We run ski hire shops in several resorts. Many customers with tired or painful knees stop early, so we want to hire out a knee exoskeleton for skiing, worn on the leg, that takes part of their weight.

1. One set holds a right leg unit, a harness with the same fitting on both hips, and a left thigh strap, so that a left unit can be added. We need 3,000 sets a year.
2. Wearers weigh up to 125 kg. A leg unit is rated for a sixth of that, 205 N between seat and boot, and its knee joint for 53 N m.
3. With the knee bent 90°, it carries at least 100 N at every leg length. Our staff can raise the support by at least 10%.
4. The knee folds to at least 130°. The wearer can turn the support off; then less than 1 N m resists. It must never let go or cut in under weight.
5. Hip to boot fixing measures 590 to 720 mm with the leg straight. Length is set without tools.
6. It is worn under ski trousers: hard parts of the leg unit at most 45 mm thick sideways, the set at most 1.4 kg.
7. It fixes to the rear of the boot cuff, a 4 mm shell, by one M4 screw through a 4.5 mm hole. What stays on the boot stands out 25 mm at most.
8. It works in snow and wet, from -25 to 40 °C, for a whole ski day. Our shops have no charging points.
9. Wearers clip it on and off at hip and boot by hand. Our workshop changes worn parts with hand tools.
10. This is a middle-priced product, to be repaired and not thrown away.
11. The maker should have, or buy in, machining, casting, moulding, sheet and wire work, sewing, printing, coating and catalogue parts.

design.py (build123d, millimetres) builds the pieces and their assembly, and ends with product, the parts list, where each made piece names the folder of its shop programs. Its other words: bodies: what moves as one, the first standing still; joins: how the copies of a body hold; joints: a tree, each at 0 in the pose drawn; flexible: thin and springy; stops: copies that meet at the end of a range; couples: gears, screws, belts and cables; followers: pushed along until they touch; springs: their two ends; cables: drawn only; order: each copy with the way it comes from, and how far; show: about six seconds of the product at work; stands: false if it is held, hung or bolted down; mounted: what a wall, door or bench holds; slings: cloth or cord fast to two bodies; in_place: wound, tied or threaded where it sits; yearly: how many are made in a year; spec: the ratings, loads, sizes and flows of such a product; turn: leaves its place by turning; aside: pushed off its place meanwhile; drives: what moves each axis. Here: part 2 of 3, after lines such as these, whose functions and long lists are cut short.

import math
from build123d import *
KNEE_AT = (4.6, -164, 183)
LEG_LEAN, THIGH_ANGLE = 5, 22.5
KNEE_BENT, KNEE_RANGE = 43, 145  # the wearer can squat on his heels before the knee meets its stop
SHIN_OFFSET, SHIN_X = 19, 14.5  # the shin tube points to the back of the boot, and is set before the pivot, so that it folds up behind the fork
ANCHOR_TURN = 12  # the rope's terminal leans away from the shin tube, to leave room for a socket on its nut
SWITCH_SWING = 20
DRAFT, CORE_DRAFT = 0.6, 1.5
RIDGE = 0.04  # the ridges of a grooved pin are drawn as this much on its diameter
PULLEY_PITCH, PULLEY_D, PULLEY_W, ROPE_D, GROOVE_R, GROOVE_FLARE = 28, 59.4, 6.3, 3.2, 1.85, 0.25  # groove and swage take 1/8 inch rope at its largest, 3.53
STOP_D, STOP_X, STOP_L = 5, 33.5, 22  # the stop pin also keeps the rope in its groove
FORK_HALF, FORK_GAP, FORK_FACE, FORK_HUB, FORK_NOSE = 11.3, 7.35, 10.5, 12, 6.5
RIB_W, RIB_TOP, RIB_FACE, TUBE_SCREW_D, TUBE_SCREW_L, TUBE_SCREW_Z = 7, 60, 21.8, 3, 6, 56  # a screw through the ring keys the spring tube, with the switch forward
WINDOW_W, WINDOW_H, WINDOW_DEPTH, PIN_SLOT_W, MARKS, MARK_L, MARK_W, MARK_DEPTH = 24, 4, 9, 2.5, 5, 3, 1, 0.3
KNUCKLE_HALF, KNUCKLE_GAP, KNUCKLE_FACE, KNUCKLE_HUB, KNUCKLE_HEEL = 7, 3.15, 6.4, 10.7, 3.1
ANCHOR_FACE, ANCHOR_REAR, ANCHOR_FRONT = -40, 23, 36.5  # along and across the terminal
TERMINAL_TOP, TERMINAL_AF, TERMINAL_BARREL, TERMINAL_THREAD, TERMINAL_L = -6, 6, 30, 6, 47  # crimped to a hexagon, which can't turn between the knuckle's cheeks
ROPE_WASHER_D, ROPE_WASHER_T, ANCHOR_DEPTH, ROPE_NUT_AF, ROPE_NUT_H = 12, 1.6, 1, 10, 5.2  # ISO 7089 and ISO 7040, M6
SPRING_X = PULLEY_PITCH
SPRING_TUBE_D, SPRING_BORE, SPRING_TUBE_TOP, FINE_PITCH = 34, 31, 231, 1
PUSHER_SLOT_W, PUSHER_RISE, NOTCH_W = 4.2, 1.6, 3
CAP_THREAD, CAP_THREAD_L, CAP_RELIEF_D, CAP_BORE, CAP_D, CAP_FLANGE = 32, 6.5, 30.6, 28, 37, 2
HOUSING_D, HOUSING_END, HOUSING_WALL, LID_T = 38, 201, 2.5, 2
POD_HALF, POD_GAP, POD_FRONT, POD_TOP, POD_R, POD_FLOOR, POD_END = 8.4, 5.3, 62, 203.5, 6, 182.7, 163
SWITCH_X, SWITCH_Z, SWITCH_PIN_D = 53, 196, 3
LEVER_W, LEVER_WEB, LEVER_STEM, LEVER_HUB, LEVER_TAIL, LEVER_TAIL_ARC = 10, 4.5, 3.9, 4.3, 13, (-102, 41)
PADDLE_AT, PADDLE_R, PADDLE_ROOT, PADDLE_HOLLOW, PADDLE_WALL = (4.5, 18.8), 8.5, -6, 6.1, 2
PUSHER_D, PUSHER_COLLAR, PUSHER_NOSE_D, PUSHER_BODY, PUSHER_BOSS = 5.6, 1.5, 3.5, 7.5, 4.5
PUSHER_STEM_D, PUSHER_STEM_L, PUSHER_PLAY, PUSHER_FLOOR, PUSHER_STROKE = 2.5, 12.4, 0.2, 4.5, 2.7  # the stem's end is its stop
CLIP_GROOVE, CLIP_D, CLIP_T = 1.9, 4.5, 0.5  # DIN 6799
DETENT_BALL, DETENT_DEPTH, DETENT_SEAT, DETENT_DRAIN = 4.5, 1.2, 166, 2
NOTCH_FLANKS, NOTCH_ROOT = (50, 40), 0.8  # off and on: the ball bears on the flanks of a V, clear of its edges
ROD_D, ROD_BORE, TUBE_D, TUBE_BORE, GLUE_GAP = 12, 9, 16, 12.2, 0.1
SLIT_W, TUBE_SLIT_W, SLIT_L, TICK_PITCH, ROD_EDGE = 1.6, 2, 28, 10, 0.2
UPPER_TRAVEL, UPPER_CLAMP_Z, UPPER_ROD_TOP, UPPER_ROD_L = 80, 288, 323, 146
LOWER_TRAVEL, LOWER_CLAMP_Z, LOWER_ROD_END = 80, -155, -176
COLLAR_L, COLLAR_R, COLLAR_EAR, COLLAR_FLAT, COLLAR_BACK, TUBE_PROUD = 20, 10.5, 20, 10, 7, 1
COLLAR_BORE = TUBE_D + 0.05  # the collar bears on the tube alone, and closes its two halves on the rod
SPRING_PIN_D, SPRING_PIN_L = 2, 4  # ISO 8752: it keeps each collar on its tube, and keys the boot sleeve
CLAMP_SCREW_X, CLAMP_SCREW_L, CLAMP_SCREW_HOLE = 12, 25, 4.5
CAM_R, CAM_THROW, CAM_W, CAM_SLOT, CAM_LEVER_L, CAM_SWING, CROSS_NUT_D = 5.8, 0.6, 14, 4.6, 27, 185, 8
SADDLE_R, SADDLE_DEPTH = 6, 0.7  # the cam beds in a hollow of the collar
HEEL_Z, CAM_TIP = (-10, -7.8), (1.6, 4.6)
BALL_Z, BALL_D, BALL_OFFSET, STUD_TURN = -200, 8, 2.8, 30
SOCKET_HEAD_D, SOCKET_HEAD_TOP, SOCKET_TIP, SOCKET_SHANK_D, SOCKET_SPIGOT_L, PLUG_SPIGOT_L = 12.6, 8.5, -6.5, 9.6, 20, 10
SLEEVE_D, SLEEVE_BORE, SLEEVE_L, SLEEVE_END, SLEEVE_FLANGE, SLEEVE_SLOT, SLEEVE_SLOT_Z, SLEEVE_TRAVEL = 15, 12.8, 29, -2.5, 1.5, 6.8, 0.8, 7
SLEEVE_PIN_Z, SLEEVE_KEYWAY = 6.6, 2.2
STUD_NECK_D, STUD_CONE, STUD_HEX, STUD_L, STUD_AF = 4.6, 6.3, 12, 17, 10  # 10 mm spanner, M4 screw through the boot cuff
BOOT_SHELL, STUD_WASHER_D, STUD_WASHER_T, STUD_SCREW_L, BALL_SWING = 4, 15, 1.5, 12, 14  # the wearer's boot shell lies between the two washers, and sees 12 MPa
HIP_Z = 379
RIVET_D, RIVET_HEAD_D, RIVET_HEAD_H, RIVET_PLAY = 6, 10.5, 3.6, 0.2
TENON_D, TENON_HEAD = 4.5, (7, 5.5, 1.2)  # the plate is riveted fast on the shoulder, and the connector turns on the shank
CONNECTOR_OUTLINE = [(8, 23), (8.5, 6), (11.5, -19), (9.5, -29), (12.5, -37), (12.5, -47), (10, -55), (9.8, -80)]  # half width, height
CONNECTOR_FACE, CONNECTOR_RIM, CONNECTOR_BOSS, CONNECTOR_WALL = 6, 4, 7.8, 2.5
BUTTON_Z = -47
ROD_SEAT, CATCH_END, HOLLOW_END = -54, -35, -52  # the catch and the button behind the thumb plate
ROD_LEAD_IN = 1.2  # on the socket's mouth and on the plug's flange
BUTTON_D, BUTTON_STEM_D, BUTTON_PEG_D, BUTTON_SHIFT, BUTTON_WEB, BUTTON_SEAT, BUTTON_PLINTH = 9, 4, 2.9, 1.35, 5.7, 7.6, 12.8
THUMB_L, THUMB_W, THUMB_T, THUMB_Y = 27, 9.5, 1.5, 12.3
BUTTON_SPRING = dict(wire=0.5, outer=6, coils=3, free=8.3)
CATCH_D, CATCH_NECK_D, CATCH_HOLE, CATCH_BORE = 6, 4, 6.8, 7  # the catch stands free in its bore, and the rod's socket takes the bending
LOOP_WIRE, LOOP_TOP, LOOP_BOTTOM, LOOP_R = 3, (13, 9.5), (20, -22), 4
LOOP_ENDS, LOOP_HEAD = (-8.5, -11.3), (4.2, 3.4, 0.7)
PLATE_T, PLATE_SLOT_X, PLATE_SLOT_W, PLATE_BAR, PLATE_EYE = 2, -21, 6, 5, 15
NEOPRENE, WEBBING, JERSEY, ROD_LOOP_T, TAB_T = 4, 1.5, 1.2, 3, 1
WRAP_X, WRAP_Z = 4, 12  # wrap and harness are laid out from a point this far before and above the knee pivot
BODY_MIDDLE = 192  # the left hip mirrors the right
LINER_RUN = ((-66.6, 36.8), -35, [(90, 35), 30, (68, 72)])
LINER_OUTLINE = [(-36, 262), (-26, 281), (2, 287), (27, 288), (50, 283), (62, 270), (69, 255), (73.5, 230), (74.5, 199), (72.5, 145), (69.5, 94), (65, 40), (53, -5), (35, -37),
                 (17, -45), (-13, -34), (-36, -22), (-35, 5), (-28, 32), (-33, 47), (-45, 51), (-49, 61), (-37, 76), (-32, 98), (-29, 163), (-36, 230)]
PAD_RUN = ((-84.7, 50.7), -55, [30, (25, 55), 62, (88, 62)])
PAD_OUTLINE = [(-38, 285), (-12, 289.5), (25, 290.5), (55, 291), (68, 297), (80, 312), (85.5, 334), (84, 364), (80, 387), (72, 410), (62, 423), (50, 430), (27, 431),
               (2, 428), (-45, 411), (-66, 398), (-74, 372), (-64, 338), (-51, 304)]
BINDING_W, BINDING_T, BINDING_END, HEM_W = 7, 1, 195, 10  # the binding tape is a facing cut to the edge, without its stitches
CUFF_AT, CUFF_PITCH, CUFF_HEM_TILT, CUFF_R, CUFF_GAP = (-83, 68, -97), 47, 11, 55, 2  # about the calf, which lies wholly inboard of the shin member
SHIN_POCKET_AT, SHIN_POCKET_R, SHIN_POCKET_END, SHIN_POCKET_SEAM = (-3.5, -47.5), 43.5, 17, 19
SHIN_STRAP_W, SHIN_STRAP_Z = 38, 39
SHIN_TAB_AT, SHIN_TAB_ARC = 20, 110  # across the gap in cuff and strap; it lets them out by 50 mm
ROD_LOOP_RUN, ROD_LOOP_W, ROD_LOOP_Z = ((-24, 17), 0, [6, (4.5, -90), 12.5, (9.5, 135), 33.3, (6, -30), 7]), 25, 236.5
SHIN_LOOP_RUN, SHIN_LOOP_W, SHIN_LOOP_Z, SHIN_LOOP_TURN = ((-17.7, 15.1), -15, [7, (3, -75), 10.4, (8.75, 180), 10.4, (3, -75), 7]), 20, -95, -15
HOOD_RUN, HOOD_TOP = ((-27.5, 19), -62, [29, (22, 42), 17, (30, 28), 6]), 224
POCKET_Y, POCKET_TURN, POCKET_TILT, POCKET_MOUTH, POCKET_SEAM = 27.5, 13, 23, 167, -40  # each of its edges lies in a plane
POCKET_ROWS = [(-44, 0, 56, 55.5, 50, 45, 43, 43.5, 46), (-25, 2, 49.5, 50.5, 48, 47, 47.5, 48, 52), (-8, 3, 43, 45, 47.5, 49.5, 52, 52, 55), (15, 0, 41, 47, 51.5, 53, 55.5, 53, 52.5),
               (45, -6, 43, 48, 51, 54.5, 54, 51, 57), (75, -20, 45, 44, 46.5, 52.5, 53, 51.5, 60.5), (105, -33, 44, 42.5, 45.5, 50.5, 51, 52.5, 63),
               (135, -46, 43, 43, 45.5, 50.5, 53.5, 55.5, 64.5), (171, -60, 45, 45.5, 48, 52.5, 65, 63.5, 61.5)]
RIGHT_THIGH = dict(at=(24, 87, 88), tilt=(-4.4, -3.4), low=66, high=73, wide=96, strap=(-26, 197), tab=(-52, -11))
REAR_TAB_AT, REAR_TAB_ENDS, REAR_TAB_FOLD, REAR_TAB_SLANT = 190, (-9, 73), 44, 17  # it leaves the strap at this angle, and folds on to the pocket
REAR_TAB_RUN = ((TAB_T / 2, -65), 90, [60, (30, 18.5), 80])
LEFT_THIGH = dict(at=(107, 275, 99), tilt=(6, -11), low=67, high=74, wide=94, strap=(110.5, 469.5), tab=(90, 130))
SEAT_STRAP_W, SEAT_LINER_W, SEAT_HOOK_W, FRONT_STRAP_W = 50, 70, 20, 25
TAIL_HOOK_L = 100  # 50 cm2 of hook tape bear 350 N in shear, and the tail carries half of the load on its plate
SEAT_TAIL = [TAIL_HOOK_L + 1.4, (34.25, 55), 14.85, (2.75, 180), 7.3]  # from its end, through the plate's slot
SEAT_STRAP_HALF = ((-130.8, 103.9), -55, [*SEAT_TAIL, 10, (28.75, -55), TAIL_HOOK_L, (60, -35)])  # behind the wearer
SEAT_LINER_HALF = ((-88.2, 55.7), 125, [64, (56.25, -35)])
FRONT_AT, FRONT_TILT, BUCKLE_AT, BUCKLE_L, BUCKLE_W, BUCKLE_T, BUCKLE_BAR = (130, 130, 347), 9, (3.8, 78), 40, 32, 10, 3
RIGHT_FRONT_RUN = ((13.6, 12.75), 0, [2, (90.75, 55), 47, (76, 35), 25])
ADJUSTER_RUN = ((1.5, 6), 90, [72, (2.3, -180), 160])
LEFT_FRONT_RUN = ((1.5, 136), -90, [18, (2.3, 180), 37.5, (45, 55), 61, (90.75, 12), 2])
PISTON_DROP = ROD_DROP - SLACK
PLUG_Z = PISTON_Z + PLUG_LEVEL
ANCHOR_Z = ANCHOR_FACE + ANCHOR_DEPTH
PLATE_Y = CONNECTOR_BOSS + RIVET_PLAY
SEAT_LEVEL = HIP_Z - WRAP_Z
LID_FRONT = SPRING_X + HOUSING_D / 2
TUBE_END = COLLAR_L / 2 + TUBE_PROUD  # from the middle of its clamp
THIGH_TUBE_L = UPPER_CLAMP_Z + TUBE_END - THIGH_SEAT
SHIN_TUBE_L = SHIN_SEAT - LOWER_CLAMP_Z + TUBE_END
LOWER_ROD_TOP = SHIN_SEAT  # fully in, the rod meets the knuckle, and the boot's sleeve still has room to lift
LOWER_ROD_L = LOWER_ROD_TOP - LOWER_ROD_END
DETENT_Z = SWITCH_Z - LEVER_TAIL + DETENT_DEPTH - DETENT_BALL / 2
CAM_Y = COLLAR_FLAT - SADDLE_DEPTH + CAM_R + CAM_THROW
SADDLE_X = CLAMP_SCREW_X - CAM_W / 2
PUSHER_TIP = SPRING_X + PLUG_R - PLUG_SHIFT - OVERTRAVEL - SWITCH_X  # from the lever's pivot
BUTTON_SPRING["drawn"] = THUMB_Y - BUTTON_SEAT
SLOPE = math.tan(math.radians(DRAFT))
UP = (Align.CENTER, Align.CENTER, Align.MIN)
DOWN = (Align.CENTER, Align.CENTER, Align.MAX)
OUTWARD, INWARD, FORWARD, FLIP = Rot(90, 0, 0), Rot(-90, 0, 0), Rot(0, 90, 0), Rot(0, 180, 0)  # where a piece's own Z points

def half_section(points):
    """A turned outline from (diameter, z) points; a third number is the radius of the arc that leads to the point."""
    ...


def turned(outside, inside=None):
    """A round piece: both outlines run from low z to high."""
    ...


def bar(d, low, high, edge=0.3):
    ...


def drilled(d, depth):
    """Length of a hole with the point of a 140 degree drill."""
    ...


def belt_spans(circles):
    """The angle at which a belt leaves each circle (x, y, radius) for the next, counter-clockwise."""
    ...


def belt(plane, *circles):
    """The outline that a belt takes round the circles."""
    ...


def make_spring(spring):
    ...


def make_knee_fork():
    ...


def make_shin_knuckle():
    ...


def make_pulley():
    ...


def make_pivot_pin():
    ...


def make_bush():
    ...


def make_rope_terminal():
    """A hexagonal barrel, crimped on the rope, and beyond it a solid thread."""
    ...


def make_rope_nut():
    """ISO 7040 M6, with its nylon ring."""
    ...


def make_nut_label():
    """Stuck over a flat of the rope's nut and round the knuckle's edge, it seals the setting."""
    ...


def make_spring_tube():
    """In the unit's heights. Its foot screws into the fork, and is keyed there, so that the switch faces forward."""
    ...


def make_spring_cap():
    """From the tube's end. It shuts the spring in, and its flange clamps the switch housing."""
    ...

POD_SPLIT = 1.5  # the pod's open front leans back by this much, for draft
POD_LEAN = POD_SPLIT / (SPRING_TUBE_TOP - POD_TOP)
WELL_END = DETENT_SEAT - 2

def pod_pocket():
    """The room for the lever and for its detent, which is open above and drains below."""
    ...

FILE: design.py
def pod_front():
    """All that lies before the leaning plane on which the pod opens."""
    with BuildPart() as front:
        with BuildSketch(Plane.XZ):
            Polygon((LID_FRONT, SPRING_TUBE_TOP), (LID_FRONT + POD_LEAN * (SPRING_TUBE_TOP - POD_END), POD_END), (2 * POD_FRONT, POD_END), (2 * POD_FRONT, SPRING_TUBE_TOP), align=None)
        extrude(amount=SPRING_TUBE_D + POD_HALF, both=True)
    return front.part


def pod_top():
    """All that lies above the pod's rounded shoulder."""
    with BuildPart() as above:
        with BuildSketch(Plane.XZ):
            with BuildLine():
                shoulder = CenterArc((POD_FRONT - POD_R, POD_TOP - POD_R), POD_R, 0, 90)
                Polyline(shoulder @ 1, (LID_FRONT + POD_SPLIT, POD_TOP), (LID_FRONT, SPRING_TUBE_TOP), (2 * POD_FRONT, SPRING_TUBE_TOP), (2 * POD_FRONT, POD_TOP - POD_R), shoulder @ 0)
            make_face()
        extrude(amount=SPRING_TUBE_D + POD_HALF, both=True)
    return above.part


def pod_channel(roof):
    """The pod's hollow, open below."""
    with BuildPart() as channel:
        with BuildSketch(Plane.XY.offset(roof)):
            with Locations((SPRING_X, 0)):
                Rectangle(POD_FRONT - HOUSING_WALL - 0.7 - SPRING_X, 2 * (POD_GAP + (SPRING_TUBE_TOP - roof) * SLOPE), align=(Align.MIN, Align.CENTER))
        extrude(amount=POD_END - roof, taper=-DRAFT)
    return channel.part


def switch_housing_moulding():
    top, bore = SPRING_TUBE_TOP, SPRING_TUBE_D / 2 + 0.1
    with BuildPart() as housing:
        # the pod, a channel that hangs in front of the tube
        with BuildSketch(Plane.XY.offset(top)) as pod:
            with Locations((SPRING_X, 0)):
                Rectangle(POD_FRONT + 0.3 - SPRING_X, 2 * POD_HALF, align=(Align.MIN, Align.CENTER))
            fillet(pod.vertices().group_by(Axis.X)[-1], 3.5)
        extrude(amount=POD_END - top, taper=DRAFT)
        add(pod_top(), mode=Mode.SUBTRACT)
        # the sleeve round the tube's top
        with Locations((SPRING_X, 0, top)):
            Cone(HOUSING_D / 2 - (top - HOUSING_END) * SLOPE, HOUSING_D / 2, top - HOUSING_END, align=DOWN)
            Cone(bore + (top - POD_END) * SLOPE, bore, top - POD_END, align=DOWN, mode=Mode.SUBTRACT)
        add(pod_channel(top) - pod_front(), mode=Mode.SUBTRACT)
        add(pod_channel(POD_FLOOR - HOUSING_WALL), mode=Mode.SUBTRACT)
        with Locations((SWITCH_X, 0, POD_FLOOR)):
            Cone(DETENT_BALL / 2 + 1.3, DETENT_BALL / 2 + 1.55, POD_FLOOR - WELL_END, align=DOWN)
        add(pod_pocket(), mode=Mode.SUBTRACT)
        # the lid under the cap's flange, and its key
        with BuildSketch(Plane.XY.offset(top)):
            with Locations((SPRING_X, 0)):
                Circle(HOUSING_D / 2)
                Rectangle(HOUSING_D / 2, 2 * POD_HALF, align=(Align.MIN, Align.CENTER))
                Circle(CAP_THREAD / 2 + 0.2, mode=Mode.SUBTRACT)
        extrude(amount=LID_T)
        with Locations((SPRING_X, bore - 0.1, top)):
            Box(NOTCH_W - 0.2, 1.4, NOTCH_W / 2, align=DOWN)
    return housing.part


def make_switch_housing():
    with BuildPart() as housing:
        add(switch_housing_moulding())
        with BuildSketch(Plane.XZ):
            with Locations((SWITCH_X, SWITCH_Z)):
                Circle(SWITCH_PIN_D / 2)
        extrude(amount=SPRING_TUBE_D, both=True, mode=Mode.SUBTRACT)
    return housing.part


PUSHER_Z = PLUG_Z - SWITCH_Z


def pusher_socket(past=0):
    """For the pusher and its spring; the stem goes on into the paddle's hollow."""
    with BuildPart() as socket:
        for d, end in ((PUSHER_D, PUSHER_FLOOR), (PUSHER_STEM_D, PADDLE_HOLLOW + 0.5)):
            with BuildSketch(Plane.YZ.offset(end)):
                with Locations((0, PUSHER_Z)):
                    Circle((d + PUSHER_PLAY) / 2)
            extrude(amount=PADDLE_ROOT - end - past, taper=-DRAFT)
    return socket.part


def detent_notch(flank):
    """A V round the ball, straight below the lever's pivot."""
    root = DETENT_Z - SWITCH_Z + DETENT_BALL / 2 / math.cos(math.radians(flank))
    with BuildSketch() as notch:
        Polygon((0, root), *[(side * 3 / math.tan(math.radians(flank)), root - 3) for side in (-1, 1)], align=None)
        fillet(notch.vertices().sort_by(Axis.Y)[-1], NOTCH_ROOT)
    return notch.sketch


def make_switch_lever():
    """About its pivot, flipped up. The tail has a notch for each position."""
    with BuildPart() as lever:
        with BuildSketch(Plane.XZ):
            with BuildLine():
                tail = CenterArc((0, 0), LEVER_TAIL, *LEVER_TAIL_ARC)
                Polyline(tail @ 1, (LEVER_STEM, -1), (LEVER_STEM, PUSHER_Z - 5), (-LEVER_STEM, PUSHER_Z - 5), (-LEVER_STEM, -1), tail @ 0)
            make_face()
            for flank, turn in zip(NOTCH_FLANKS, (0, SWITCH_SWING)):
                add(detent_notch(flank), rotation=turn, mode=Mode.SUBTRACT)
        extrude(amount=LEVER_WEB / 2, both=True)
        with BuildSketch(Plane.XZ):
            Circle(LEVER_HUB)
        extrude(amount=LEVER_W / 2, both=True, taper=1)
        paddle = belt(Plane.XZ, (*PADDLE_AT, PADDLE_R), (PADDLE_ROOT + 1, PUSHER_Z + 3.8, 1), (PADDLE_ROOT + 1, PUSHER_Z - 3.8, 1))
        extrude(paddle, LEVER_W / 2, both=True, taper=1)
        with BuildSketch(Plane.XZ.offset(-LEVER_W / 2)) as hollow:
            with Locations(PADDLE_AT):
                Circle(PADDLE_R - PADDLE_WALL)
            with Locations((PADDLE_HOLLOW, PUSHER_Z - PUSHER_BOSS)):
                Rectangle(20, 20, align=(Align.MAX, Align.MIN), mode=Mode.SUBTRACT)
            fillet(hollow.vertices().sort_by(Axis.X)[0], 0.5)
        extrude(amount=LEVER_W - 2.5, taper=1, mode=Mode.SUBTRACT)
        with BuildSketch(Plane.XZ):
            Circle(SWITCH_PIN_D / 2 + 0.1)
        extrude(amount=LEVER_W, both=True, mode=Mode.SUBTRACT)
        add(pusher_socket(), mode=Mode.SUBTRACT)
    return lever.part


CLIP_Z = PUSHER_TIP + PUSHER_BODY - PADDLE_HOLLOW - 0.12  # the clip's face on the wall of the hollow
PUSHER_GROOVE = (CLIP_Z - CLIP_T - 0.05, CLIP_Z)
PUSHER = [(PUSHER_STEM_D - 0.4, -PUSHER_STEM_L), (PUSHER_STEM_D, 0.2 - PUSHER_STEM_L), (PUSHER_STEM_D, PUSHER_GROOVE[0]), *[(CLIP_GROOVE, z) for z in PUSHER_GROOVE],
          (PUSHER_STEM_D, CLIP_Z), (PUSHER_STEM_D, 0), (PUSHER_D, 0), (PUSHER_D, PUSHER_COLLAR), (PUSHER_NOSE_D, PUSHER_COLLAR), (PUSHER_NOSE_D, PUSHER_BODY - PUSHER_NOSE_D / 2),
          (0, PUSHER_BODY, -PUSHER_NOSE_D / 2)]


def make_switch_pusher():
    """It yields while the latch is loaded, so that the switch only preselects."""
    with BuildPart() as pusher:
        revolve(half_section([*PUSHER, (0, PUSHER[0][1])]), Axis.Z)
    return pusher.part


def make_e_clip():
    with BuildPart() as clip:
        with BuildSketch():
            Circle(CLIP_D / 2)
            Circle(CLIP_GROOVE / 2, mode=Mode.SUBTRACT)
            Rectangle(CLIP_GROOVE - 0.3, CLIP_D, align=(Align.CENTER, Align.MAX), mode=Mode.SUBTRACT)
        extrude(amount=CLIP_T)
    return clip.part


def make_ball(d):
    with BuildPart() as ball:
        Sphere(d / 2)
    return ball.part


# ---- Tubes, rods and clamps

def make_slit_tube(length):
    with BuildPart() as tube:
        revolve(half_section([*bar(TUBE_D, 0, length), (TUBE_BORE, length), (TUBE_BORE, 0)]), Axis.Z)
        with BuildSketch(Plane.YZ):
            with Locations((0, length)):
                SlotOverall(2 * SLIT_L, TUBE_SLIT_W, rotation=90)
        extrude(amount=TUBE_D, both=True, mode=Mode.SUBTRACT)
        with Locations(Location((0, TUBE_D / 2, length - TUBE_END), (-90, 0, 0))):
            Hole(SPRING_PIN_D / 2, TUBE_D / 2)
    return tube.part


def make_thigh_tube():
    return make_slit_tube(THIGH_TUBE_L)


def make_shin_tube():
    return make_slit_tube(SHIN_TUBE_L)


UPPER_TICKS = [UPPER_ROD_L - (UPPER_ROD_TOP - UPPER_CLAMP_Z - TUBE_END) - z for z in range(0, UPPER_TRAVEL + 1, TICK_PITCH)]
LOWER_TICKS = [LOWER_ROD_TOP - LOWER_CLAMP_Z + TUBE_END - z for z in range(0, LOWER_TRAVEL + 1, TICK_PITCH)]


def make_marked_rod(length, ticks, inside):
    with BuildPart() as rod:
        revolve(half_section([*bar(ROD_D, 0, length, ROD_EDGE), *inside]), Axis.Z)
        with Locations(*[(0, -ROD_D / 2, z) for z in ticks]):
            Box(ROD_D, 2 * MARK_DEPTH, MARK_W, mode=Mode.SUBTRACT)
    return rod.part


def make_upper_rod():
    return make_marked_rod(UPPER_ROD_L, UPPER_TICKS, [(ROD_BORE, UPPER_ROD_L), (ROD_BORE, 0)])


def make_lower_rod():
    """Solid above the boot socket's spigot, for the load on the knee's stop."""
    depth = SOCKET_SPIGOT_L + 1
    return make_marked_rod(LOWER_ROD_L, LOWER_TICKS, [(ROD_BORE, LOWER_ROD_L), (ROD_BORE, LOWER_ROD_L - depth), (0, LOWER_ROD_L - drilled(ROD_BORE, depth)), (0, 0)])


def collar_section():
    with BuildSketch() as section:
        Circle(COLLAR_R)
        Polygon((0, -COLLAR_FLAT), (COLLAR_EAR, -COLLAR_FLAT), (COLLAR_EAR, COLLAR_BACK), (0, COLLAR_BACK), align=None)
        with Locations((0, -COLLAR_FLAT)):
            Rectangle(COLLAR_EAR, 2, align=(Align.CENTER, Align.MAX), mode=Mode.SUBTRACT)
        fillet(section.vertices().filter_by(lambda v: v.X > 5), 1.5)
    return section.sketch


def make_clamp_collar():
    """The tube goes right through it, and is pinned at its back."""
    with BuildPart() as collar:
        extrude(collar_section(), COLLAR_L / 2, both=True)
        Hole(COLLAR_BORE / 2)
        with Locations(Location((0, COLLAR_R, 0), (-90, 0, 0))):
            Hole(SPRING_PIN_D / 2, COLLAR_R)
        Box(COLLAR_EAR + 1, SLIT_W, COLLAR_L, align=(Align.MIN, Align.CENTER, Align.CENTER), mode=Mode.SUBTRACT)
        with BuildSketch(Plane.XZ):
            with Locations((CLAMP_SCREW_X, 0)):
                Circle(CLAMP_SCREW_HOLE / 2)
        extrude(amount=COLLAR_R, both=True, mode=Mode.SUBTRACT)
        with Locations(Location((SADDLE_X, SADDLE_DEPTH - COLLAR_FLAT - SADDLE_R, 0), (0, 90, 0))):
            Sphere(SADDLE_R, mode=Mode.SUBTRACT)
            Cylinder(SADDLE_R, COLLAR_EAR, align=UP, mode=Mode.SUBTRACT)
    return collar.part


def cam_slot(past=0):
    """The gap for the screw between the lever's two cams."""
    with BuildPart() as slot:
        with BuildSketch(Plane.XZ.offset(CAM_R + 1)):
            with Locations((0, -CROSS_NUT_D / 2 - 0.2)):
                Rectangle(CAM_SLOT - 0.3, 2 * CAM_R + 2, align=(Align.CENTER, Align.MIN))
        extrude(amount=-2 * CAM_R - 2 - past, taper=-1)
    return slot.part


def make_clamp_lever():
    """About its cross nut, shut: the cam bears toward +Y, just past its highest point, and the heel lies on the collar."""
    face = CAM_Y - COLLAR_FLAT
    with BuildPart() as lever:
        with BuildSketch(Plane.YZ):
            with Locations((CAM_THROW, 0.05)):
                Circle(CAM_R)
            Polygon((-4.8, 0), (-3.8, -14), *[(y, -CAM_LEVER_L) for y in CAM_TIP], (0.4, -14), (0, HEEL_Z[0]), *[(face, z) for z in HEEL_Z], (-0.2, HEEL_Z[1]), (-0.2, 0), align=None)
        extrude(amount=CAM_W / 2, both=True, taper=DRAFT)
        with BuildSketch(Plane.YZ):
            Circle(CROSS_NUT_D / 2 + 0.1)
        extrude(amount=CAM_W, both=True, mode=Mode.SUBTRACT)
        add(cam_slot(), mode=Mode.SUBTRACT)
    return lever.part


def make_cross_nut():
    with BuildPart() as nut:
        revolve(half_section([*bar(CROSS_NUT_D, -CAM_W / 2, CAM_W / 2), (0, CAM_W / 2), (0, -CAM_W / 2)]), Axis.Z)
        with BuildSketch(Plane.XZ):
            Circle(2)
        extrude(amount=CROSS_NUT_D, both=True, mode=Mode.SUBTRACT)
    return nut.part


# ---- Boot socket, about the ball's level

SOCKET_SHOULDER = LOWER_ROD_END - BALL_Z
SOCKET = [(SOCKET_HEAD_D - 3, SOCKET_TIP), (SOCKET_HEAD_D, SOCKET_TIP + 1.5), (SOCKET_HEAD_D, SOCKET_HEAD_TOP), (SOCKET_SHANK_D, SOCKET_HEAD_TOP), (SOCKET_SHANK_D, SOCKET_SHOULDER),
          (ROD_BORE - GLUE_GAP, SOCKET_SHOULDER), (ROD_BORE - GLUE_GAP, SOCKET_SHOULDER + SOCKET_SPIGOT_L - 0.5), (ROD_BORE - GLUE_GAP - 1, SOCKET_SHOULDER + SOCKET_SPIGOT_L)]
SOCKET_DRILL, SOCKET_DRILL_L, CUP_D = 6.5, 34, BALL_D + 0.2
SLEEVE_PIN_DEPTH = SPRING_PIN_L - (SLEEVE_D - SOCKET_HEAD_D) / 2 + 0.1


def make_boot_socket():
    top = SOCKET[-1][1]
    with BuildPart() as socket:
        revolve(half_section([*SOCKET, (SOCKET_DRILL, top), (SOCKET_DRILL, top - SOCKET_DRILL_L), (0, top - drilled(SOCKET_DRILL, SOCKET_DRILL_L)), (0, SOCKET_TIP)]), Axis.Z)
        with Locations(Location((BALL_OFFSET, 0, 0), (0, 90, 0))):
            Sphere(CUP_D / 2, mode=Mode.SUBTRACT)
            Cylinder(CUP_D / 2, SOCKET_HEAD_D, align=UP, mode=Mode.SUBTRACT)
        with Locations(Location((-SOCKET_HEAD_D / 2, 0, SLEEVE_PIN_Z), (0, -90, 0))):
            Hole(SPRING_PIN_D / 2, SLEEVE_PIN_DEPTH)
    return socket.part


SLEEVE_TOP = SLEEVE_END + SLEEVE_L
SLEEVE_INSIDE = [(SLEEVE_BORE, SLEEVE_END), (SLEEVE_BORE, SOCKET_HEAD_TOP), (SOCKET_SHANK_D + 0.2, SOCKET_HEAD_TOP), (SOCKET_SHANK_D + 0.2, SOCKET_HEAD_TOP + SLEEVE_FLANGE),
                 (SLEEVE_BORE, SOCKET_HEAD_TOP + SLEEVE_FLANGE), (SLEEVE_BORE, SLEEVE_TOP)]


def make_socket_sleeve():
    """It has a fine straight knurl from end to end"""
    with BuildPart() as sleeve:
        revolve(half_section([*bar(SLEEVE_D, SLEEVE_END, SLEEVE_TOP), *SLEEVE_INSIDE[::-1]]), Axis.Z)
        with BuildSketch(Plane.YZ):
            with Locations((0, SLEEVE_END)):
                SlotCenterToCenter(2 * (SLEEVE_SLOT_Z - SLEEVE_END), SLEEVE_SLOT, rotation=90)
        extrude(amount=SLEEVE_D, mode=Mode.SUBTRACT)
        # the pin in this slot keeps the notch over the cup, and ends the lift
        with BuildSketch(Plane.YZ):
            with Locations((0, SLEEVE_PIN_Z - SLEEVE_TRAVEL / 2)):
                SlotCenterToCenter(SLEEVE_TRAVEL, SLEEVE_KEYWAY, rotation=90)
        extrude(amount=-SLEEVE_D, mode=Mode.SUBTRACT)
    return sleeve.part


STUD_FILLET = 1
STUD_NECK_Z = math.sqrt((BALL_D / 2 + STUD_FILLET) ** 2 - (STUD_NECK_D / 2 + STUD_FILLET) ** 2)
STUD_BLEND = BALL_D / (BALL_D + 2 * STUD_FILLET)
STUD = [(0, -BALL_D / 2), (BALL_D, 0, -BALL_D / 2), ((STUD_NECK_D + 2 * STUD_FILLET) * STUD_BLEND, STUD_NECK_Z * STUD_BLEND, -BALL_D / 2), (STUD_NECK_D, STUD_NECK_Z, STUD_FILLET),
        (STUD_NECK_D, STUD_CONE), (STUD_AF - 0.4, STUD_HEX)]
STUD_THREAD_L, STUD_DRILL_L = 6.2, 7.5


def make_ball_stud():
    with BuildPart() as stud:
        revolve(half_section([*STUD, (0, STUD_HEX)]), Axis.Z)
        with BuildSketch(Plane.XY.offset(STUD_HEX)):
            RegularPolygon(STUD_AF / 2, 6, major_radius=False)
        extrude(amount=STUD_L - STUD_HEX)
        revolve(half_section([(0, STUD_L - drilled(3.3, STUD_DRILL_L)), (3.3, STUD_L - STUD_DRILL_L), (3.3, STUD_L - STUD_THREAD_L), (4, STUD_L - STUD_THREAD_L), (4, STUD_L), (0, STUD_L)]),
                Axis.Z, mode=Mode.SUBTRACT)
    return stud.part


# ---- Hip connector

def connector_outline(inset=0):
    with BuildSketch(Plane.XZ) as outline:
        Polygon(*[(-x, z) for x, z in CONNECTOR_OUTLINE], *CONNECTOR_OUTLINE[::-1], align=None)
        fillet(outline.vertices().group_by(Axis.Y)[-1], 6.5)
        fillet(outline.vertices().filter_by(lambda v: -70 < v.Y < 10), 8)
        if inset:
            offset(amount=-inset)
            with Locations((0, HOLLOW_END)):
                Rectangle(40, 40, align=(Align.CENTER, Align.MAX), mode=Mode.SUBTRACT)
    return outline.sketch


def connector_cores(past=0):
    """The socket for the rod, and the two holes for the wire loop."""
    mouth, wide = CONNECTOR_OUTLINE[-1][1], ROD_D + 0.6 + 2 * ROD_LEAD_IN
    socket = turned([(wide, mouth - past), (wide, mouth + 0.3), (ROD_D + 0.6, mouth + 0.3 + 1.5 * ROD_LEAD_IN), (ROD_D + 0.15, ROD_SEAT), (CATCH_BORE + 0.4, ROD_SEAT), (CATCH_BORE, CATCH_END)])
    with BuildPart() as holes:
        with BuildSketch(Plane.YZ):
            with Locations((0, LOOP_TOP[1]), (0, LOOP_BOTTOM[1])):
                Circle(LOOP_WIRE / 2 + 0.08)
        extrude(amount=15 + past, both=True)
    return socket, holes.part


def make_hip_connector():
    """The same moulding serves both hips. Its face looks along -Y."""
    mouth = CONNECTOR_OUTLINE[-1][1]
    with BuildPart() as body:
        extrude(connector_outline(), CONNECTOR_FACE, taper=12)
        extrude(connector_outline(), -CONNECTOR_RIM, taper=2)
        extrude(Pos(0, CONNECTOR_RIM, 0) * connector_outline(CONNECTOR_WALL), CONNECTOR_RIM + CONNECTOR_FACE - CONNECTOR_WALL, taper=6, mode=Mode.SUBTRACT)
        # sleeve round the rod, ribs round its catch and round the wire loop's legs
        revolve(half_section([(0, mouth + 0.3), (ROD_D + 5, mouth + 0.3), (ROD_D + 5, ROD_SEAT + 1), (0, HOLLOW_END)]), Axis.Z)
        with BuildSketch(Plane.XZ.offset(CONNECTOR_FACE - 1)):
            with Locations((0, (BUTTON_Z + CATCH_END + CONNECTOR_WALL) / 2)):
                RectangleRounded(CATCH_BORE + 4.6, CATCH_END + CONNECTOR_WALL - BUTTON_Z, 3)
        extrude(amount=-CONNECTOR_FACE - CONNECTOR_RIM - 0.7, taper=1.5)
        for z, half in ((LOOP_TOP[1], 7), (LOOP_BOTTOM[1], 9.6)):
            with BuildSketch(Plane.YZ):
                Polygon((-5, z - 3.1), (1.4, z - 2.9), (3.1, z - 1.4), (3.1, z + 1.4), (1.4, z + 2.9), (-5, z + 3.1), align=None)
            extrude(amount=half, both=True)
        # bosses for rivet and button, and the plinth round the thumb plate
        with BuildSketch(Plane.XZ.offset(CONNECTOR_FACE - 1)):
            Circle(RIVET_D / 2 + 2.7)
            with Locations((0, BUTTON_Z)):
                Circle(BUTTON_D / 2 + 2.6)
        extrude(amount=1 - CONNECTOR_FACE - CONNECTOR_BOSS, taper=1)
        with BuildSketch(Plane.XZ.offset(CONNECTOR_FACE - 1)):
            with Locations((0, BUTTON_Z)):
                SlotOverall(THUMB_L + 5, THUMB_W + 5, rotation=90)
        extrude(amount=BUTTON_PLINTH - CONNECTOR_FACE + 1, taper=4)
        with BuildSketch(Plane.XZ.offset(THUMB_Y - BUTTON_SHIFT - 0.04)):
            with Locations((0, BUTTON_Z)):
                SlotOverall(THUMB_L + 0.6, THUMB_W + 0.6, rotation=90)
        extrude(amount=3, mode=Mode.SUBTRACT)
        with BuildSketch(Plane.XZ.offset(BUTTON_SEAT)):
            with Locations((0, BUTTON_Z)):
                SlotOverall(THUMB_L - 2, THUMB_W - 2, rotation=90)
        extrude(amount=4, taper=-2, mode=Mode.SUBTRACT)
        with Locations(Location((0, 0, BUTTON_Z), (-90, 0, 0))):
            Cylinder(BUTTON_STEM_D / 2 + 0.15, 2 * BUTTON_PLINTH, mode=Mode.SUBTRACT)
            with Locations((0, 0, -BUTTON_WEB)):
                Cone(BUTTON_D / 2 + 0.1, BUTTON_D / 2 + 0.28, 16, align=UP, mode=Mode.SUBTRACT)
        with BuildSketch(Plane.XZ):
            Circle(RIVET_D / 2 + 0.08)
            with Locations((0, 17)):
                SlotOverall(8, 3.5)  # for a suspender clip
        extrude(amount=BUTTON_PLINTH, both=True, taper=-DRAFT, mode=Mode.SUBTRACT)
        add(connector_cores(), mode=Mode.SUBTRACT)
    return body.part


BUTTON = [(BUTTON_D - 0.6, -6), (BUTTON_D, -5.7), (BUTTON_D, BUTTON_WEB), (BUTTON_STEM_D, BUTTON_WEB), (BUTTON_STEM_D, THUMB_Y), (BUTTON_PEG_D, THUMB_Y)]
PEENED = [(BUTTON_PEG_D, THUMB_Y + THUMB_T), (4.4, THUMB_Y + THUMB_T), (3.6, THUMB_Y + THUMB_T + 0.5)]


def make_release_button(peg=PEENED):
    with BuildPart() as button:
        revolve(half_section([*BUTTON, *peg, (0, peg[-1][1]), (0, BUTTON[0][1])]), Axis.Z)
        with BuildSketch(Plane.XZ):
            with Locations((0, BUTTON_SHIFT)):
                Circle(CATCH_HOLE / 2)
        extrude(amount=BUTTON_D, both=True, mode=Mode.SUBTRACT)
    return button.part


def make_thumb_plate():
    with BuildPart() as plate:
        with BuildSketch():
            SlotOverall(THUMB_L, THUMB_W, rotation=90)
            Circle(BUTTON_PEG_D / 2 + 0.05, mode=Mode.SUBTRACT)
        extrude(amount=THUMB_T)
    return plate.part


CATCH_NECK = (BUTTON_Z - ROD_SEAT - BUTTON_D / 2 - 0.3, BUTTON_Z - ROD_SEAT + BUTTON_D / 2 + 0.3)
ROD_PLUG_FLANGE = HIP_Z + ROD_SEAT - UPPER_ROD_TOP
ROD_PLUG = [(ROD_BORE - GLUE_GAP - 1, -ROD_PLUG_FLANGE - PLUG_SPIGOT_L), (ROD_BORE - GLUE_GAP, 0.5 - ROD_PLUG_FLANGE - PLUG_SPIGOT_L), (ROD_BORE - GLUE_GAP, -ROD_PLUG_FLANGE),
            (ROD_D - 0.2, -ROD_PLUG_FLANGE), (ROD_D - 0.2, -1.5 * ROD_LEAD_IN), (ROD_D - 0.2 - 2 * ROD_LEAD_IN, 0), (CATCH_D, 0),
            (CATCH_D, CATCH_NECK[0]), (CATCH_NECK_D, CATCH_NECK[0]), (CATCH_NECK_D, CATCH_NECK[1]), (CATCH_D, CATCH_NECK[1]), (CATCH_D, CATCH_NECK[1] + 2), (2.6, CATCH_NECK[1] + 5.5)]
PLUG_DRILL, PLUG_DRILL_L = 6, 8


def make_rod_plug():
    end = ROD_PLUG[0][1]
    return turned(ROD_PLUG, [(PLUG_DRILL, end), (PLUG_DRILL, end + PLUG_DRILL_L), (0, end + drilled(PLUG_DRILL, PLUG_DRILL_L)), (0, ROD_PLUG[-1][1])])


def loop_path(past=0):
    return [(LOOP_ENDS[0] - past, LOOP_TOP[1]), LOOP_TOP, LOOP_BOTTOM, (LOOP_ENDS[1] - past, LOOP_BOTTOM[1])]


def bent_wire(past=0):
    with BuildPart() as wire:
        with BuildLine(Plane.XZ) as path:
            FilletPolyline(*loop_path(past), radius=LOOP_R)
        with BuildSketch(Plane.YZ.offset(LOOP_ENDS[0] - past)):
            with Locations((0, LOOP_TOP[1])):
                Circle(LOOP_WIRE / 2)
        sweep(path=path.wire())
    return wire.part


def make_wire_loop():
    """Both legs go through the connector, and are peened over."""
    with BuildPart() as loop:
        add(bent_wire())
        with Locations(*[Location((x, 0, z), (0, -90, 0)) for x, z in loop_path()[::3]]):
            Cone(LOOP_HEAD[0] / 2, LOOP_HEAD[1] / 2, LOOP_HEAD[2], align=UP)
    return loop.part


def make_strap_plate():
    slot = SEAT_STRAP_W + PLATE_SLOT_W + 1
    with BuildPart() as plate:
        with BuildSketch() as outline:
            with Locations((PLATE_SLOT_X, 0)):
                SlotOverall(slot + 2 * PLATE_BAR, PLATE_SLOT_W + 2 * PLATE_BAR, rotation=90)
            SlotCenterPoint((PLATE_SLOT_X / 2, 0), (0, 0), PLATE_EYE)
            with Locations((PLATE_SLOT_X - PLATE_SLOT_W / 2 - PLATE_BAR, 0)):
                Rectangle(10, 20, align=(Align.MAX, Align.CENTER), mode=Mode.SUBTRACT)
            fillet(outline.vertices().filter_by(lambda v: abs(abs(v.Y) - PLATE_EYE / 2) < 0.01 and -20 < v.X < -10), 6)
            with Locations((PLATE_SLOT_X, 0)):
                SlotOverall(slot, PLATE_SLOT_W, rotation=90, mode=Mode.SUBTRACT)
            Circle(TENON_D / 2 + 0.05, mode=Mode.SUBTRACT)
        extrude(amount=PLATE_T)
    return plate.part


RIVET_SHANK = CONNECTOR_FACE + RIVET_PLAY + PLATE_Y
RIVET_DOME = (RIVET_HEAD_D ** 2 / 4 + RIVET_HEAD_H ** 2) / (2 * RIVET_HEAD_H)
RIVET = [(0, -RIVET_HEAD_H), (RIVET_HEAD_D, 0, -RIVET_DOME), (RIVET_D, 0), (RIVET_D, RIVET_SHANK), (TENON_D, RIVET_SHANK)]
SPUN_OVER = [(TENON_D, RIVET_SHANK + PLATE_T), (TENON_HEAD[0], RIVET_SHANK + PLATE_T), (TENON_HEAD[1], RIVET_SHANK + PLATE_T + TENON_HEAD[2])]


def make_hip_rivet(tenon=SPUN_OVER):
    """From under its head. The shoulder takes the setting force, so that the shank doesn't swell and the connector stays free."""
    with BuildPart() as rivet:
        revolve(half_section([*RIVET, *tenon, (0, tenon[-1][1])]), Axis.Z)
    return rivet.part


# ---- Neoprene and webbing

def run_wire(run, out=0):
    """The middle line of a strip. A positive angle turns left; out shifts the line to its right."""
    start, heading, steps = run
    way = Vector(1, 0).rotate(Axis.Z, heading)
    here, edges = Vector(*start) + way.rotate(Axis.Z, -90) * out, []
    for step in steps:
        if isinstance(step, tuple):
            side = math.copysign(1, step[1])
            centre = here + way.rotate(Axis.Z, 90) * (step[0] * side + out)
            arc = [centre + (here - centre).rotate(Axis.Z, step[1] * f) for f in (0, 0.5, 1)]
            edges.append(Edge.make_three_point_arc(*arc))
            here, way = arc[-1], way.rotate(Axis.Z, step[1])
        else:
            edges.append(Edge.make_line(here, here + way * step))
            here += way * step
    return Wire(edges)


def strip(run, thickness, width):
    """A strip of one width, bent along a run."""
    with BuildPart() as part:
        with BuildSketch():
            with BuildLine():
                sides = [run_wire(run, side * thickness / 2) for side in (1, -1)]
                add(sides)
                for end in (0, 1):
                    Line(sides[0] @ end, sides[1] @ end)
            make_face()
        extrude(amount=width / 2, both=True)
    return part.part


def both_sides(half):
    """A run that goes on, mirrored, to the other hip."""
    start, heading, steps = half
    return start, heading, [*steps, 2 * (BODY_MIDDLE - (run_wire(half) @ 1).Y), *steps[::-1]]


def ring_run(radius, start, arc):
    """Part of a circle about the calf, counter-clockwise, with a short straight at each end."""
    return tuple(Vector(radius, 0).rotate(Axis.Z, start))[:2], start + 90, [1, (radius, arc - math.degrees(2 / radius)), 1]


def bulge_steps(out):
    """From the calf round the shin member and back, so far outside the cuff's middle: the angles of leaving and of return, and the steps between."""
    leaves, returns = [math.degrees(span) % 360 for span in belt_spans([(0, 0, CUFF_R), (*SHIN_POCKET_AT, SHIN_POCKET_R)])]
    span = math.sqrt(math.hypot(*SHIN_POCKET_AT) ** 2 - (CUFF_R - SHIN_POCKET_R) ** 2)
    return leaves, returns, [span, (SHIN_POCKET_R + out, returns - leaves), span]


def shin_pocket_run():
    """Each end stops where it meets the cuff."""
    leaves, _, (span, bulge, _) = bulge_steps(0)
    return tuple(Vector(CUFF_R, SHIN_POCKET_SEAM).rotate(Axis.Z, leaves))[:2], leaves + 90, [span - SHIN_POCKET_SEAM, bulge, span - SHIN_POCKET_SEAM]

def shin_strap_run():
    """Once round cuff and pocket, from the gap on the inner side of the leg."""
    out = (NEOPRENE + WEBBING) / 2
    leaves, returns, steps = bulge_steps(out)
    radius = CUFF_R + out
    return (0, radius), 180, [(radius, leaves - 90), *steps, (radius, 450 - returns - CUFF_GAP)]


def beside(run, out):
    """The run that lies so far to the right of another."""
    start, heading, steps = run
    steps = [(step[0] + math.copysign(out, step[1]), step[1]) if isinstance(step, tuple) else step for step in steps]
    return tuple(Vector(*start) + Vector(0, -out).rotate(Axis.Z, heading))[:2], heading, steps


def onward(run, skip):
    """What is left of a run after so many of its steps."""
    start, heading, steps = run
    return tuple(run_wire((start, heading, steps[:skip])) @ 1)[:2], heading + sum(step[1] for step in steps[:skip] if isinstance(step, tuple)), steps[skip:]


def pattern(outline, border=0):
    """A prism with the outline of a panel, or of its border, as it is seen from the side."""
    with BuildPart() as prism:
        with BuildSketch(Plane.XZ):
            with BuildLine():
                edge = Spline(*outline, periodic=True)
            make_face()
            if border:
                with BuildLine():
                    Spline(*[Vector(*point) + edge.tangent_at(Vector(*point)).rotate(Axis.Z, -90) * border for point in outline], periodic=True)
                make_face(mode=Mode.SUBTRACT)
        extrude(amount=-100)
    return prism.part


def panel(run, thickness, keep):
    """A die-cut panel that lies along a run: what of it is inside keep, with square edges."""
    sheet = Shell.extrude(run_wire(run, thickness / 2).moved(Pos(0, 0, -100)), (0, 0, 600))
    with BuildPart() as part:
        add(Solid.thicken(Shell((sheet & keep).faces()), thickness))
    return part.part


def make_wrap_liner():
    return panel(LINER_RUN, NEOPRENE, pattern(LINER_OUTLINE))


LINER_BINDING_RUN, PAD_BINDING_RUN = [beside(run, (NEOPRENE + BINDING_T) / 2) for run in (LINER_RUN, PAD_RUN)]


def make_liner_binding():
    return panel(LINER_BINDING_RUN, BINDING_T, pattern(LINER_OUTLINE, BINDING_W) & Pos(0, 0, BINDING_END) * Box(400, 400, 200, align=UP))


def pad_binding(half):
    """Above or below, from the seat strap round to the front strap."""
    with BuildPart() as border:
        add(pattern(PAD_OUTLINE[::-1], BINDING_W))
        for side, z, width in ((Align.MAX, SEAT_LEVEL, SEAT_STRAP_W), (Align.MIN, FRONT_AT[2], FRONT_STRAP_W)):
            with Locations((0, 0, z)):
                Box(200, 400, width, align=(side, Align.CENTER, Align.CENTER), mode=Mode.SUBTRACT)
    return panel(PAD_BINDING_RUN, BINDING_T, border.solids().sort_by(Axis.Z)[half])


def make_right_top_binding():
    return pad_binding(-1)


def make_right_bottom_binding():
    return pad_binding(0)


def make_left_top_binding():
    return mirror(make_right_top_binding(), Plane.XZ)


def make_left_bottom_binding():
    return mirror(make_right_bottom_binding(), Plane.XZ)


def make_right_hip_pad():
    return panel(PAD_RUN, NEOPRENE, pattern(PAD_OUTLINE))


def make_left_hip_pad():
    return mirror(make_right_hip_pad(), Plane.XZ)


CUFF = Pos(*CUFF_AT) * Rot(0, CUFF_PITCH, 0)
POCKET = Pos(0, POCKET_Y, 0) * Rot(0, 0, POCKET_TURN) * Rot(0, POCKET_TILT, 0)
CUFF_RUN, SHIN_TAB_RUN = ring_run(CUFF_R, 90, 360 - CUFF_GAP), ring_run(CUFF_R + (NEOPRENE + TAB_T) / 2 + WEBBING, SHIN_TAB_AT, SHIN_TAB_ARC)
SHIN_POCKET_RUN, SHIN_STRAP_RUN = shin_pocket_run(), shin_strap_run()


def below_seam():
    """The seam with the upper pocket is high under the kneecap, and low behind the knee."""
    return CUFF.inverse() * POCKET * Pos(0, 0, POCKET_SEAM) * Box(400, 400, 200, align=DOWN)


def make_calf_cuff():
    """It goes round the calf, and lies between the leg and the shin member."""
    return panel(CUFF_RUN, NEOPRENE, below_seam() & Rot(0, CUFF_HEM_TILT, 0) * Box(200, 200, 200, align=UP))


CUFF_BINDING_RUN = beside(CUFF_RUN, (NEOPRENE + BINDING_T) / 2)


def make_cuff_binding():
    return panel(CUFF_BINDING_RUN, BINDING_T, Rot(0, CUFF_HEM_TILT, 0) * Box(200, 200, BINDING_W, align=UP))


def make_shin_pocket():
    """The outer panel over knuckle and shin tube."""
    return panel(SHIN_POCKET_RUN, NEOPRENE, below_seam() & Pos(0, 0, SHIN_POCKET_END) * Box(200, 200, 200, align=UP))


def make_shin_strap():
    return strip(SHIN_STRAP_RUN, WEBBING, SHIN_STRAP_W)


def make_shin_hook_tab():
    return strip(SHIN_TAB_RUN, TAB_T, SHIN_STRAP_W)


def pocket_skin():
    """The inside of the pocket. A row is a height, a centre, and the radii at even angles from the rear seam to the front one."""
    rows = []
    for z, x, *radii in POCKET_ROWS:
        points = [Vector(x - r * math.cos(a), -r * math.sin(a), z) for k, r in enumerate(radii) for a in [k * math.pi / (len(radii) - 1)]]
        rows.append([points[0] + (points[0] - points[1]) * 0.3, *points, points[-1] + (points[-1] - points[-2]) * 0.3])
    return Face.make_surface_from_array_of_points(rows, tol=0.01)


def pocket_face():
    """The outside of the pocket."""
    return Solid.thicken(pocket_skin(), -JERSEY).faces().sort_by(SortBy.AREA)[-1]


def stretched(face, thickness, low):
    """Cloth on a face of the pocket, from a height up to its mouth."""
    with BuildPart() as cloth:
        add(Solid.thicken(face, thickness))
        with Locations((0, 0, low)):
            Box(400, 100, POCKET_MOUTH - low, align=(Align.CENTER, Align.MAX, Align.MIN), mode=Mode.INTERSECT)
    return cloth.part


def make_wrap_pocket():
    """The outer panel, stretched over the mechanism from the thigh to the cuff."""
    return stretched(pocket_skin(), -JERSEY, POCKET_SEAM)


def make_pocket_hem():
    return stretched(pocket_face(), BINDING_T, POCKET_MOUTH - HEM_W)


def make_wrap_hood():
    """It goes on from the pocket's mouth over the tops of the tubes, and ends behind the switch."""
    return panel(HOOD_RUN, JERSEY, (POCKET * Pos(0, 0, POCKET_MOUTH) * Box(400, 400, 200, align=UP)) & Box(200, 200, HOOD_TOP, align=UP))


def make_rod_loop():
    return strip(ROD_LOOP_RUN, ROD_LOOP_T, ROD_LOOP_W)


def make_shin_loop():
    return strip(SHIN_LOOP_RUN, WEBBING, SHIN_LOOP_W)


def thigh_band(thigh, part):
    """The strap, or the hook tab that lies on it: a piece of a cone between two angles."""
    inner, thickness = {"strap": (0, NEOPRENE), "tab": (NEOPRENE, TAB_T)}[part]
    low, high = Vector(thigh["low"], 0), Vector(thigh["high"], thigh["wide"])
    out = (high - low).normalized().rotate(Axis.Z, -90)
    with BuildPart() as band:
        with BuildSketch(Plane.XZ):
            Polygon(low + out * inner, low + out * (inner + thickness), high + out * (inner + thickness), high + out * inner, align=None)
        revolve(axis=Axis.Z, revolution_arc=thigh[part][1] - thigh[part][0])
    return band.part


def on_thigh(thigh, angle):
    return Pos(*thigh["at"]) * Rot(0, thigh["tilt"][1], 0) * Rot(thigh["tilt"][0], 0, 0) * Rot(0, 0, angle)


def make_right_thigh_strap():
    return thigh_band(RIGHT_THIGH, "strap")


def make_right_hook_tab():
    return thigh_band(RIGHT_THIGH, "tab")


THIGH_TAPER = math.degrees(math.atan2(RIGHT_THIGH["high"] - RIGHT_THIGH["low"], RIGHT_THIGH["wide"]))
REAR_FOLD = Pos(0, REAR_TAB_FOLD, 0) * Rot(REAR_TAB_SLANT, 0, 0)
REAR_TAB = on_thigh(RIGHT_THIGH, REAR_TAB_AT) * Pos(RIGHT_THIGH["low"], 0, 0) * Rot(0, THIGH_TAPER, 0) * Pos(NEOPRENE, 0, 0) * REAR_FOLD


def make_rear_hook_tab():
    """About its fold."""
    first, last = REAR_TAB_ENDS
    return panel(REAR_TAB_RUN, TAB_T, REAR_FOLD.inverse() * Pos(0, (first + last) / 2, 0) * Box(100, last - first, RIGHT_THIGH["wide"], align=UP))


def make_left_thigh_strap():
    return thigh_band(LEFT_THIGH, "strap")


def make_left_hook_tab():
    return thigh_band(LEFT_THIGH, "tab")


def make_seat_strap():
    return strip(both_sides(SEAT_STRAP_HALF), WEBBING, SEAT_STRAP_W)


SEAT_HOOK_RUN = both_sides(beside(onward(SEAT_STRAP_HALF, len(SEAT_TAIL)), (WEBBING + TAB_T) / 2))
SEAT_LOOP_RUN = both_sides(beside(onward(SEAT_STRAP_HALF, -2), -(WEBBING + TAB_T) / 2))
TAIL_HOOK_RUN = beside((*SEAT_STRAP_HALF[:2], [TAIL_HOOK_L]), -(WEBBING + TAB_T) / 2)


def make_seat_hook_tape():
    """Along the strap's inner side: pads and liner hook on to it wherever they suit the wearer."""
    return strip(SEAT_HOOK_RUN, TAB_T, SEAT_HOOK_W)


def make_seat_loop_tape():
    """Along the strap's outer side, for the two tails."""
    return strip(SEAT_LOOP_RUN, TAB_T, SEAT_STRAP_W)


def make_tail_hook_tape():
    return strip(TAIL_HOOK_RUN, TAB_T, SEAT_STRAP_W)


def make_seat_liner():
    return strip(both_sides(SEAT_LINER_HALF), NEOPRENE, SEAT_LINER_W)


def make_right_front_strap():
    return strip(RIGHT_FRONT_RUN, WEBBING, FRONT_STRAP_W)


def make_adjuster_strap():
    return strip(ADJUSTER_RUN, WEBBING, FRONT_STRAP_W)


def make_left_front_strap():
    return strip(LEFT_FRONT_RUN, WEBBING, FRONT_STRAP_W)


# ---- Bought parts

def buckle_bar(y, way):
    """The bar that the webbing goes round, between two cheeks."""
    with BuildPart() as end:
        with Locations((0, y, 0)):
            Cylinder(BUCKLE_BAR / 2, FRONT_STRAP_W + 2)
        for side in (1, -1):
            with BuildSketch(Plane.XY.offset(side * (FRONT_STRAP_W + 1) / 2)):
                with Locations((0, y + 2 * way)):
                    SlotOverall(13, 7, rotation=90)
            extrude(amount=side * 2.5)
    return end.part


def make_buckle_tongue():
    with BuildPart() as tongue:
        add(buckle_bar(0, 1))
        with Locations((0, 7, 0)):
            Box(8, 5, BUCKLE_W - 1)
        with BuildSketch(Plane.YZ):
            for side in (1, -1):
                Polygon(*[(y, side * z) for y, z in ((9, 10), (31, 9.5), (29, 13), (20.2, 15.4), (20.2, 12.6), (9, 12.6))][::side], align=None)
            with Locations((19, 0)):
                Rectangle(20, 4)
        extrude(amount=2.8, both=True)
    return tongue.part


def make_buckle_body():
    with BuildPart() as body:
        with BuildSketch(Plane.XZ.offset(-9.7)):
            RectangleRounded(BUCKLE_T, BUCKLE_W, 3)
        extrude(amount=-26)
        with Locations((0, 21, 0)):
            Box(6, 23, 26, mode=Mode.SUBTRACT)
        with BuildSketch(Plane.YZ):
            with Locations((25, BUCKLE_W / 2), (25, -BUCKLE_W / 2)):
                RectangleRounded(10, 12, 2)
        extrude(amount=BUCKLE_T, both=True, mode=Mode.SUBTRACT)
        add(buckle_bar(BUCKLE_L, -1) & Pos(0, 33, 0) * Solid.make_box(20, 20, 40, Plane((-10, 0, -20))))
    return body.part


def make_button_screw(length):
    """ISO 7380 M4."""
    with BuildPart() as screw:
        revolve(half_section([(0, -length), (3.1, -length), (4, 0.45 - length), (4, 0), (7.6, 0), (7.6, 0.35), (3.1, 2.2, -4.2), (0, 2.2)]), Axis.Z)
        with BuildSketch(Plane.XY.offset(2.2)):
            RegularPolygon(1.25, 6, major_radius=False)
        extrude(amount=-1.3, mode=Mode.SUBTRACT)
    return screw.part


def make_washer(bore, d, t):
    return turned([(d, 0), (d, t)], [(bore, 0), (bore, t)])


def make_dowel(d, length):
    return turned(bar(d, 0, length, d / 10))


def make_spring_pin():
    """Slotted, ISO 8752; drawn as it is squeezed in its hole."""
    with BuildPart() as pin:
        revolve(half_section([*bar(SPRING_PIN_D + RIDGE, 0, SPRING_PIN_L, 0.2), (SPRING_PIN_D - 0.8, SPRING_PIN_L), (SPRING_PIN_D - 0.8, 0)]), Axis.Z)
        Box(SPRING_PIN_D, 0.2, SPRING_PIN_L, align=(Align.MIN, Align.CENTER, Align.MIN), mode=Mode.SUBTRACT)
    return pin.part


def make_cap_screw(d, length, head, key):
    """ISO 4762."""
    with BuildPart() as screw:
        revolve(half_section([(0, -length), *bar(d, -length, 0, d / 8)[:2], (d, 0), (head, 0), *bar(head, 0, d, d / 12)[2:], (0, d)]), Axis.Z)
        with BuildSketch(Plane.XY.offset(d)):
            RegularPolygon(key / 2, 6, major_radius=False)
        extrude(amount=-0.55 * d, mode=Mode.SUBTRACT)
    return screw.part


UNIT = Pos(*KNEE_AT) * Rot(LEG_LEAN, 0, 0) * Rot(0, -THIGH_ANGLE, 0)
KNUCKLE = UNIT * Rot(0, KNEE_BENT + SHIN_OFFSET, 0)
SHIN = KNUCKLE * Pos(SHIN_X, 0, 0)
ANCHOR = KNUCKLE * Rot(0, -ANCHOR_TURN, 0) * Pos(PULLEY_PITCH, 0, 0)
WRAP = UNIT * Pos(WRAP_X, 0, WRAP_Z)
DRIVE = UNIT * Pos(SPRING_X, 0, 0)
LATCH = DRIVE * Pos(0, 0, PLUG_Z - PISTON_DROP)
SWITCH = UNIT * Pos(SWITCH_X, 0, SWITCH_Z) * Rot(0, SWITCH_SWING, 0)
PUSHER_AT = SWITCH * Pos(PUSHER_TIP + PUSHER_BODY, 0, PUSHER_Z) * Rot(0, -90, 0)
CLAMPS = [UNIT * Pos(0, 0, UPPER_CLAMP_Z), SHIN * Pos(0, 0, LOWER_CLAMP_Z) * FLIP]
CAMS = [clamp * Pos(CLAMP_SCREW_X, -CAM_Y, 0) * turn for clamp, turn in zip(CLAMPS, (Rot(), FLIP))]
BOOT = SHIN * Pos(0, 0, BALL_Z) * Rot(0, 0, STUD_TURN)
STUD_AT = BOOT * Pos(BALL_OFFSET, 0, 0) * FORWARD
HIPS = [UNIT * Pos(0, 0, HIP_Z), UNIT * Pos(0, 2 * BODY_MIDDLE, HIP_Z) * Rot(0, 0, 180)]
HIP_FRONTS = [HIPS[0], HIPS[1] * Rot(0, 0, 180)]  # the same, with X forward on both sides
BUTTONS = [hip * Pos(0, 0, BUTTON_Z) * OUTWARD for hip in HIPS]
SEAT_STRAP_AT = WRAP * Pos(0, 0, SEAT_LEVEL)
TAILS = [SEAT_STRAP_AT, SEAT_STRAP_AT * Pos(0, 2 * BODY_MIDDLE, 0) * Rot(180, 0, 0)]
FRONT = WRAP * Pos(*FRONT_AT) * Rot(FRONT_TILT, 0, 0)

if __name__ == "__main__":
    bush, collar, cam, cross_nut, clamp_screw = make_bush(), make_clamp_collar(), make_clamp_lever(), make_cross_nut(), make_button_screw(CLAMP_SCREW_L)
    spring_pin, stud_washer = make_spring_pin(), make_washer(4.3, STUD_WASHER_D, STUD_WASHER_T)
    connector, button, thumb_plate, button_spring = make_hip_connector(), make_release_button(), make_thumb_plate(), make_spring(BUTTON_SPRING)
    wire_loop, strap_plate, rivet, tail_hook = make_wire_loop(), make_strap_plate(), make_hip_rivet(), make_tail_hook_tape()
    assembly = Compound(children=[
        UNIT * make_knee_fork(),  # Knee fork-1
        KNUCKLE * make_shin_knuckle(),  # Shin knuckle-1
        KNUCKLE * OUTWARD * make_pulley(),  # Pulley-1
        *[KNUCKLE * way * Pos(0, 0, KNUCKLE_FACE) * bush for way in (OUTWARD, INWARD)],  # Knee bush
        UNIT * INWARD * Pos(0, 0, -FORK_FACE) * make_pivot_pin(),  # Pivot pin-1
        UNIT * INWARD * Pos(0, 0, FORK_FACE) * make_washer(4.3, 15, 1),  # Pivot washer-1
        UNIT * INWARD * Pos(0, 0, FORK_FACE + 1) * make_button_screw(8),  # Pivot screw with thread lock-1
        UNIT * Pos(STOP_X, -STOP_L / 2, 0) * INWARD * make_dowel(STOP_D + RIDGE, STOP_L),  # Stop pin-1
        ANCHOR * Pos(0, 0, TERMINAL_TOP) * make_rope_terminal(),  # Rope terminal-1
        ANCHOR * Pos(0, 0, ANCHOR_Z) * FLIP * make_washer(6.4, ROPE_WASHER_D, ROPE_WASHER_T),  # Rope washer-1
        ANCHOR * Pos(0, 0, ANCHOR_Z - ROPE_WASHER_T) * FLIP * make_rope_nut(),  # Rope nut-1
        ANCHOR * Pos(0, 0, ANCHOR_FACE) * make_nut_label(),  # Nut label-1
        DRIVE * make_spring_tube(),  # Spring tube-1
        DRIVE * Pos(RIB_FACE, 0, TUBE_SCREW_Z) * FORWARD * make_cap_screw(TUBE_SCREW_D, TUBE_SCREW_L, 5.5, 2.5),  # Tube screw with thread lock-1
        DRIVE * Pos(0, 0, SPRING_TUBE_TOP) * make_spring_cap(),  # Spring cap-1
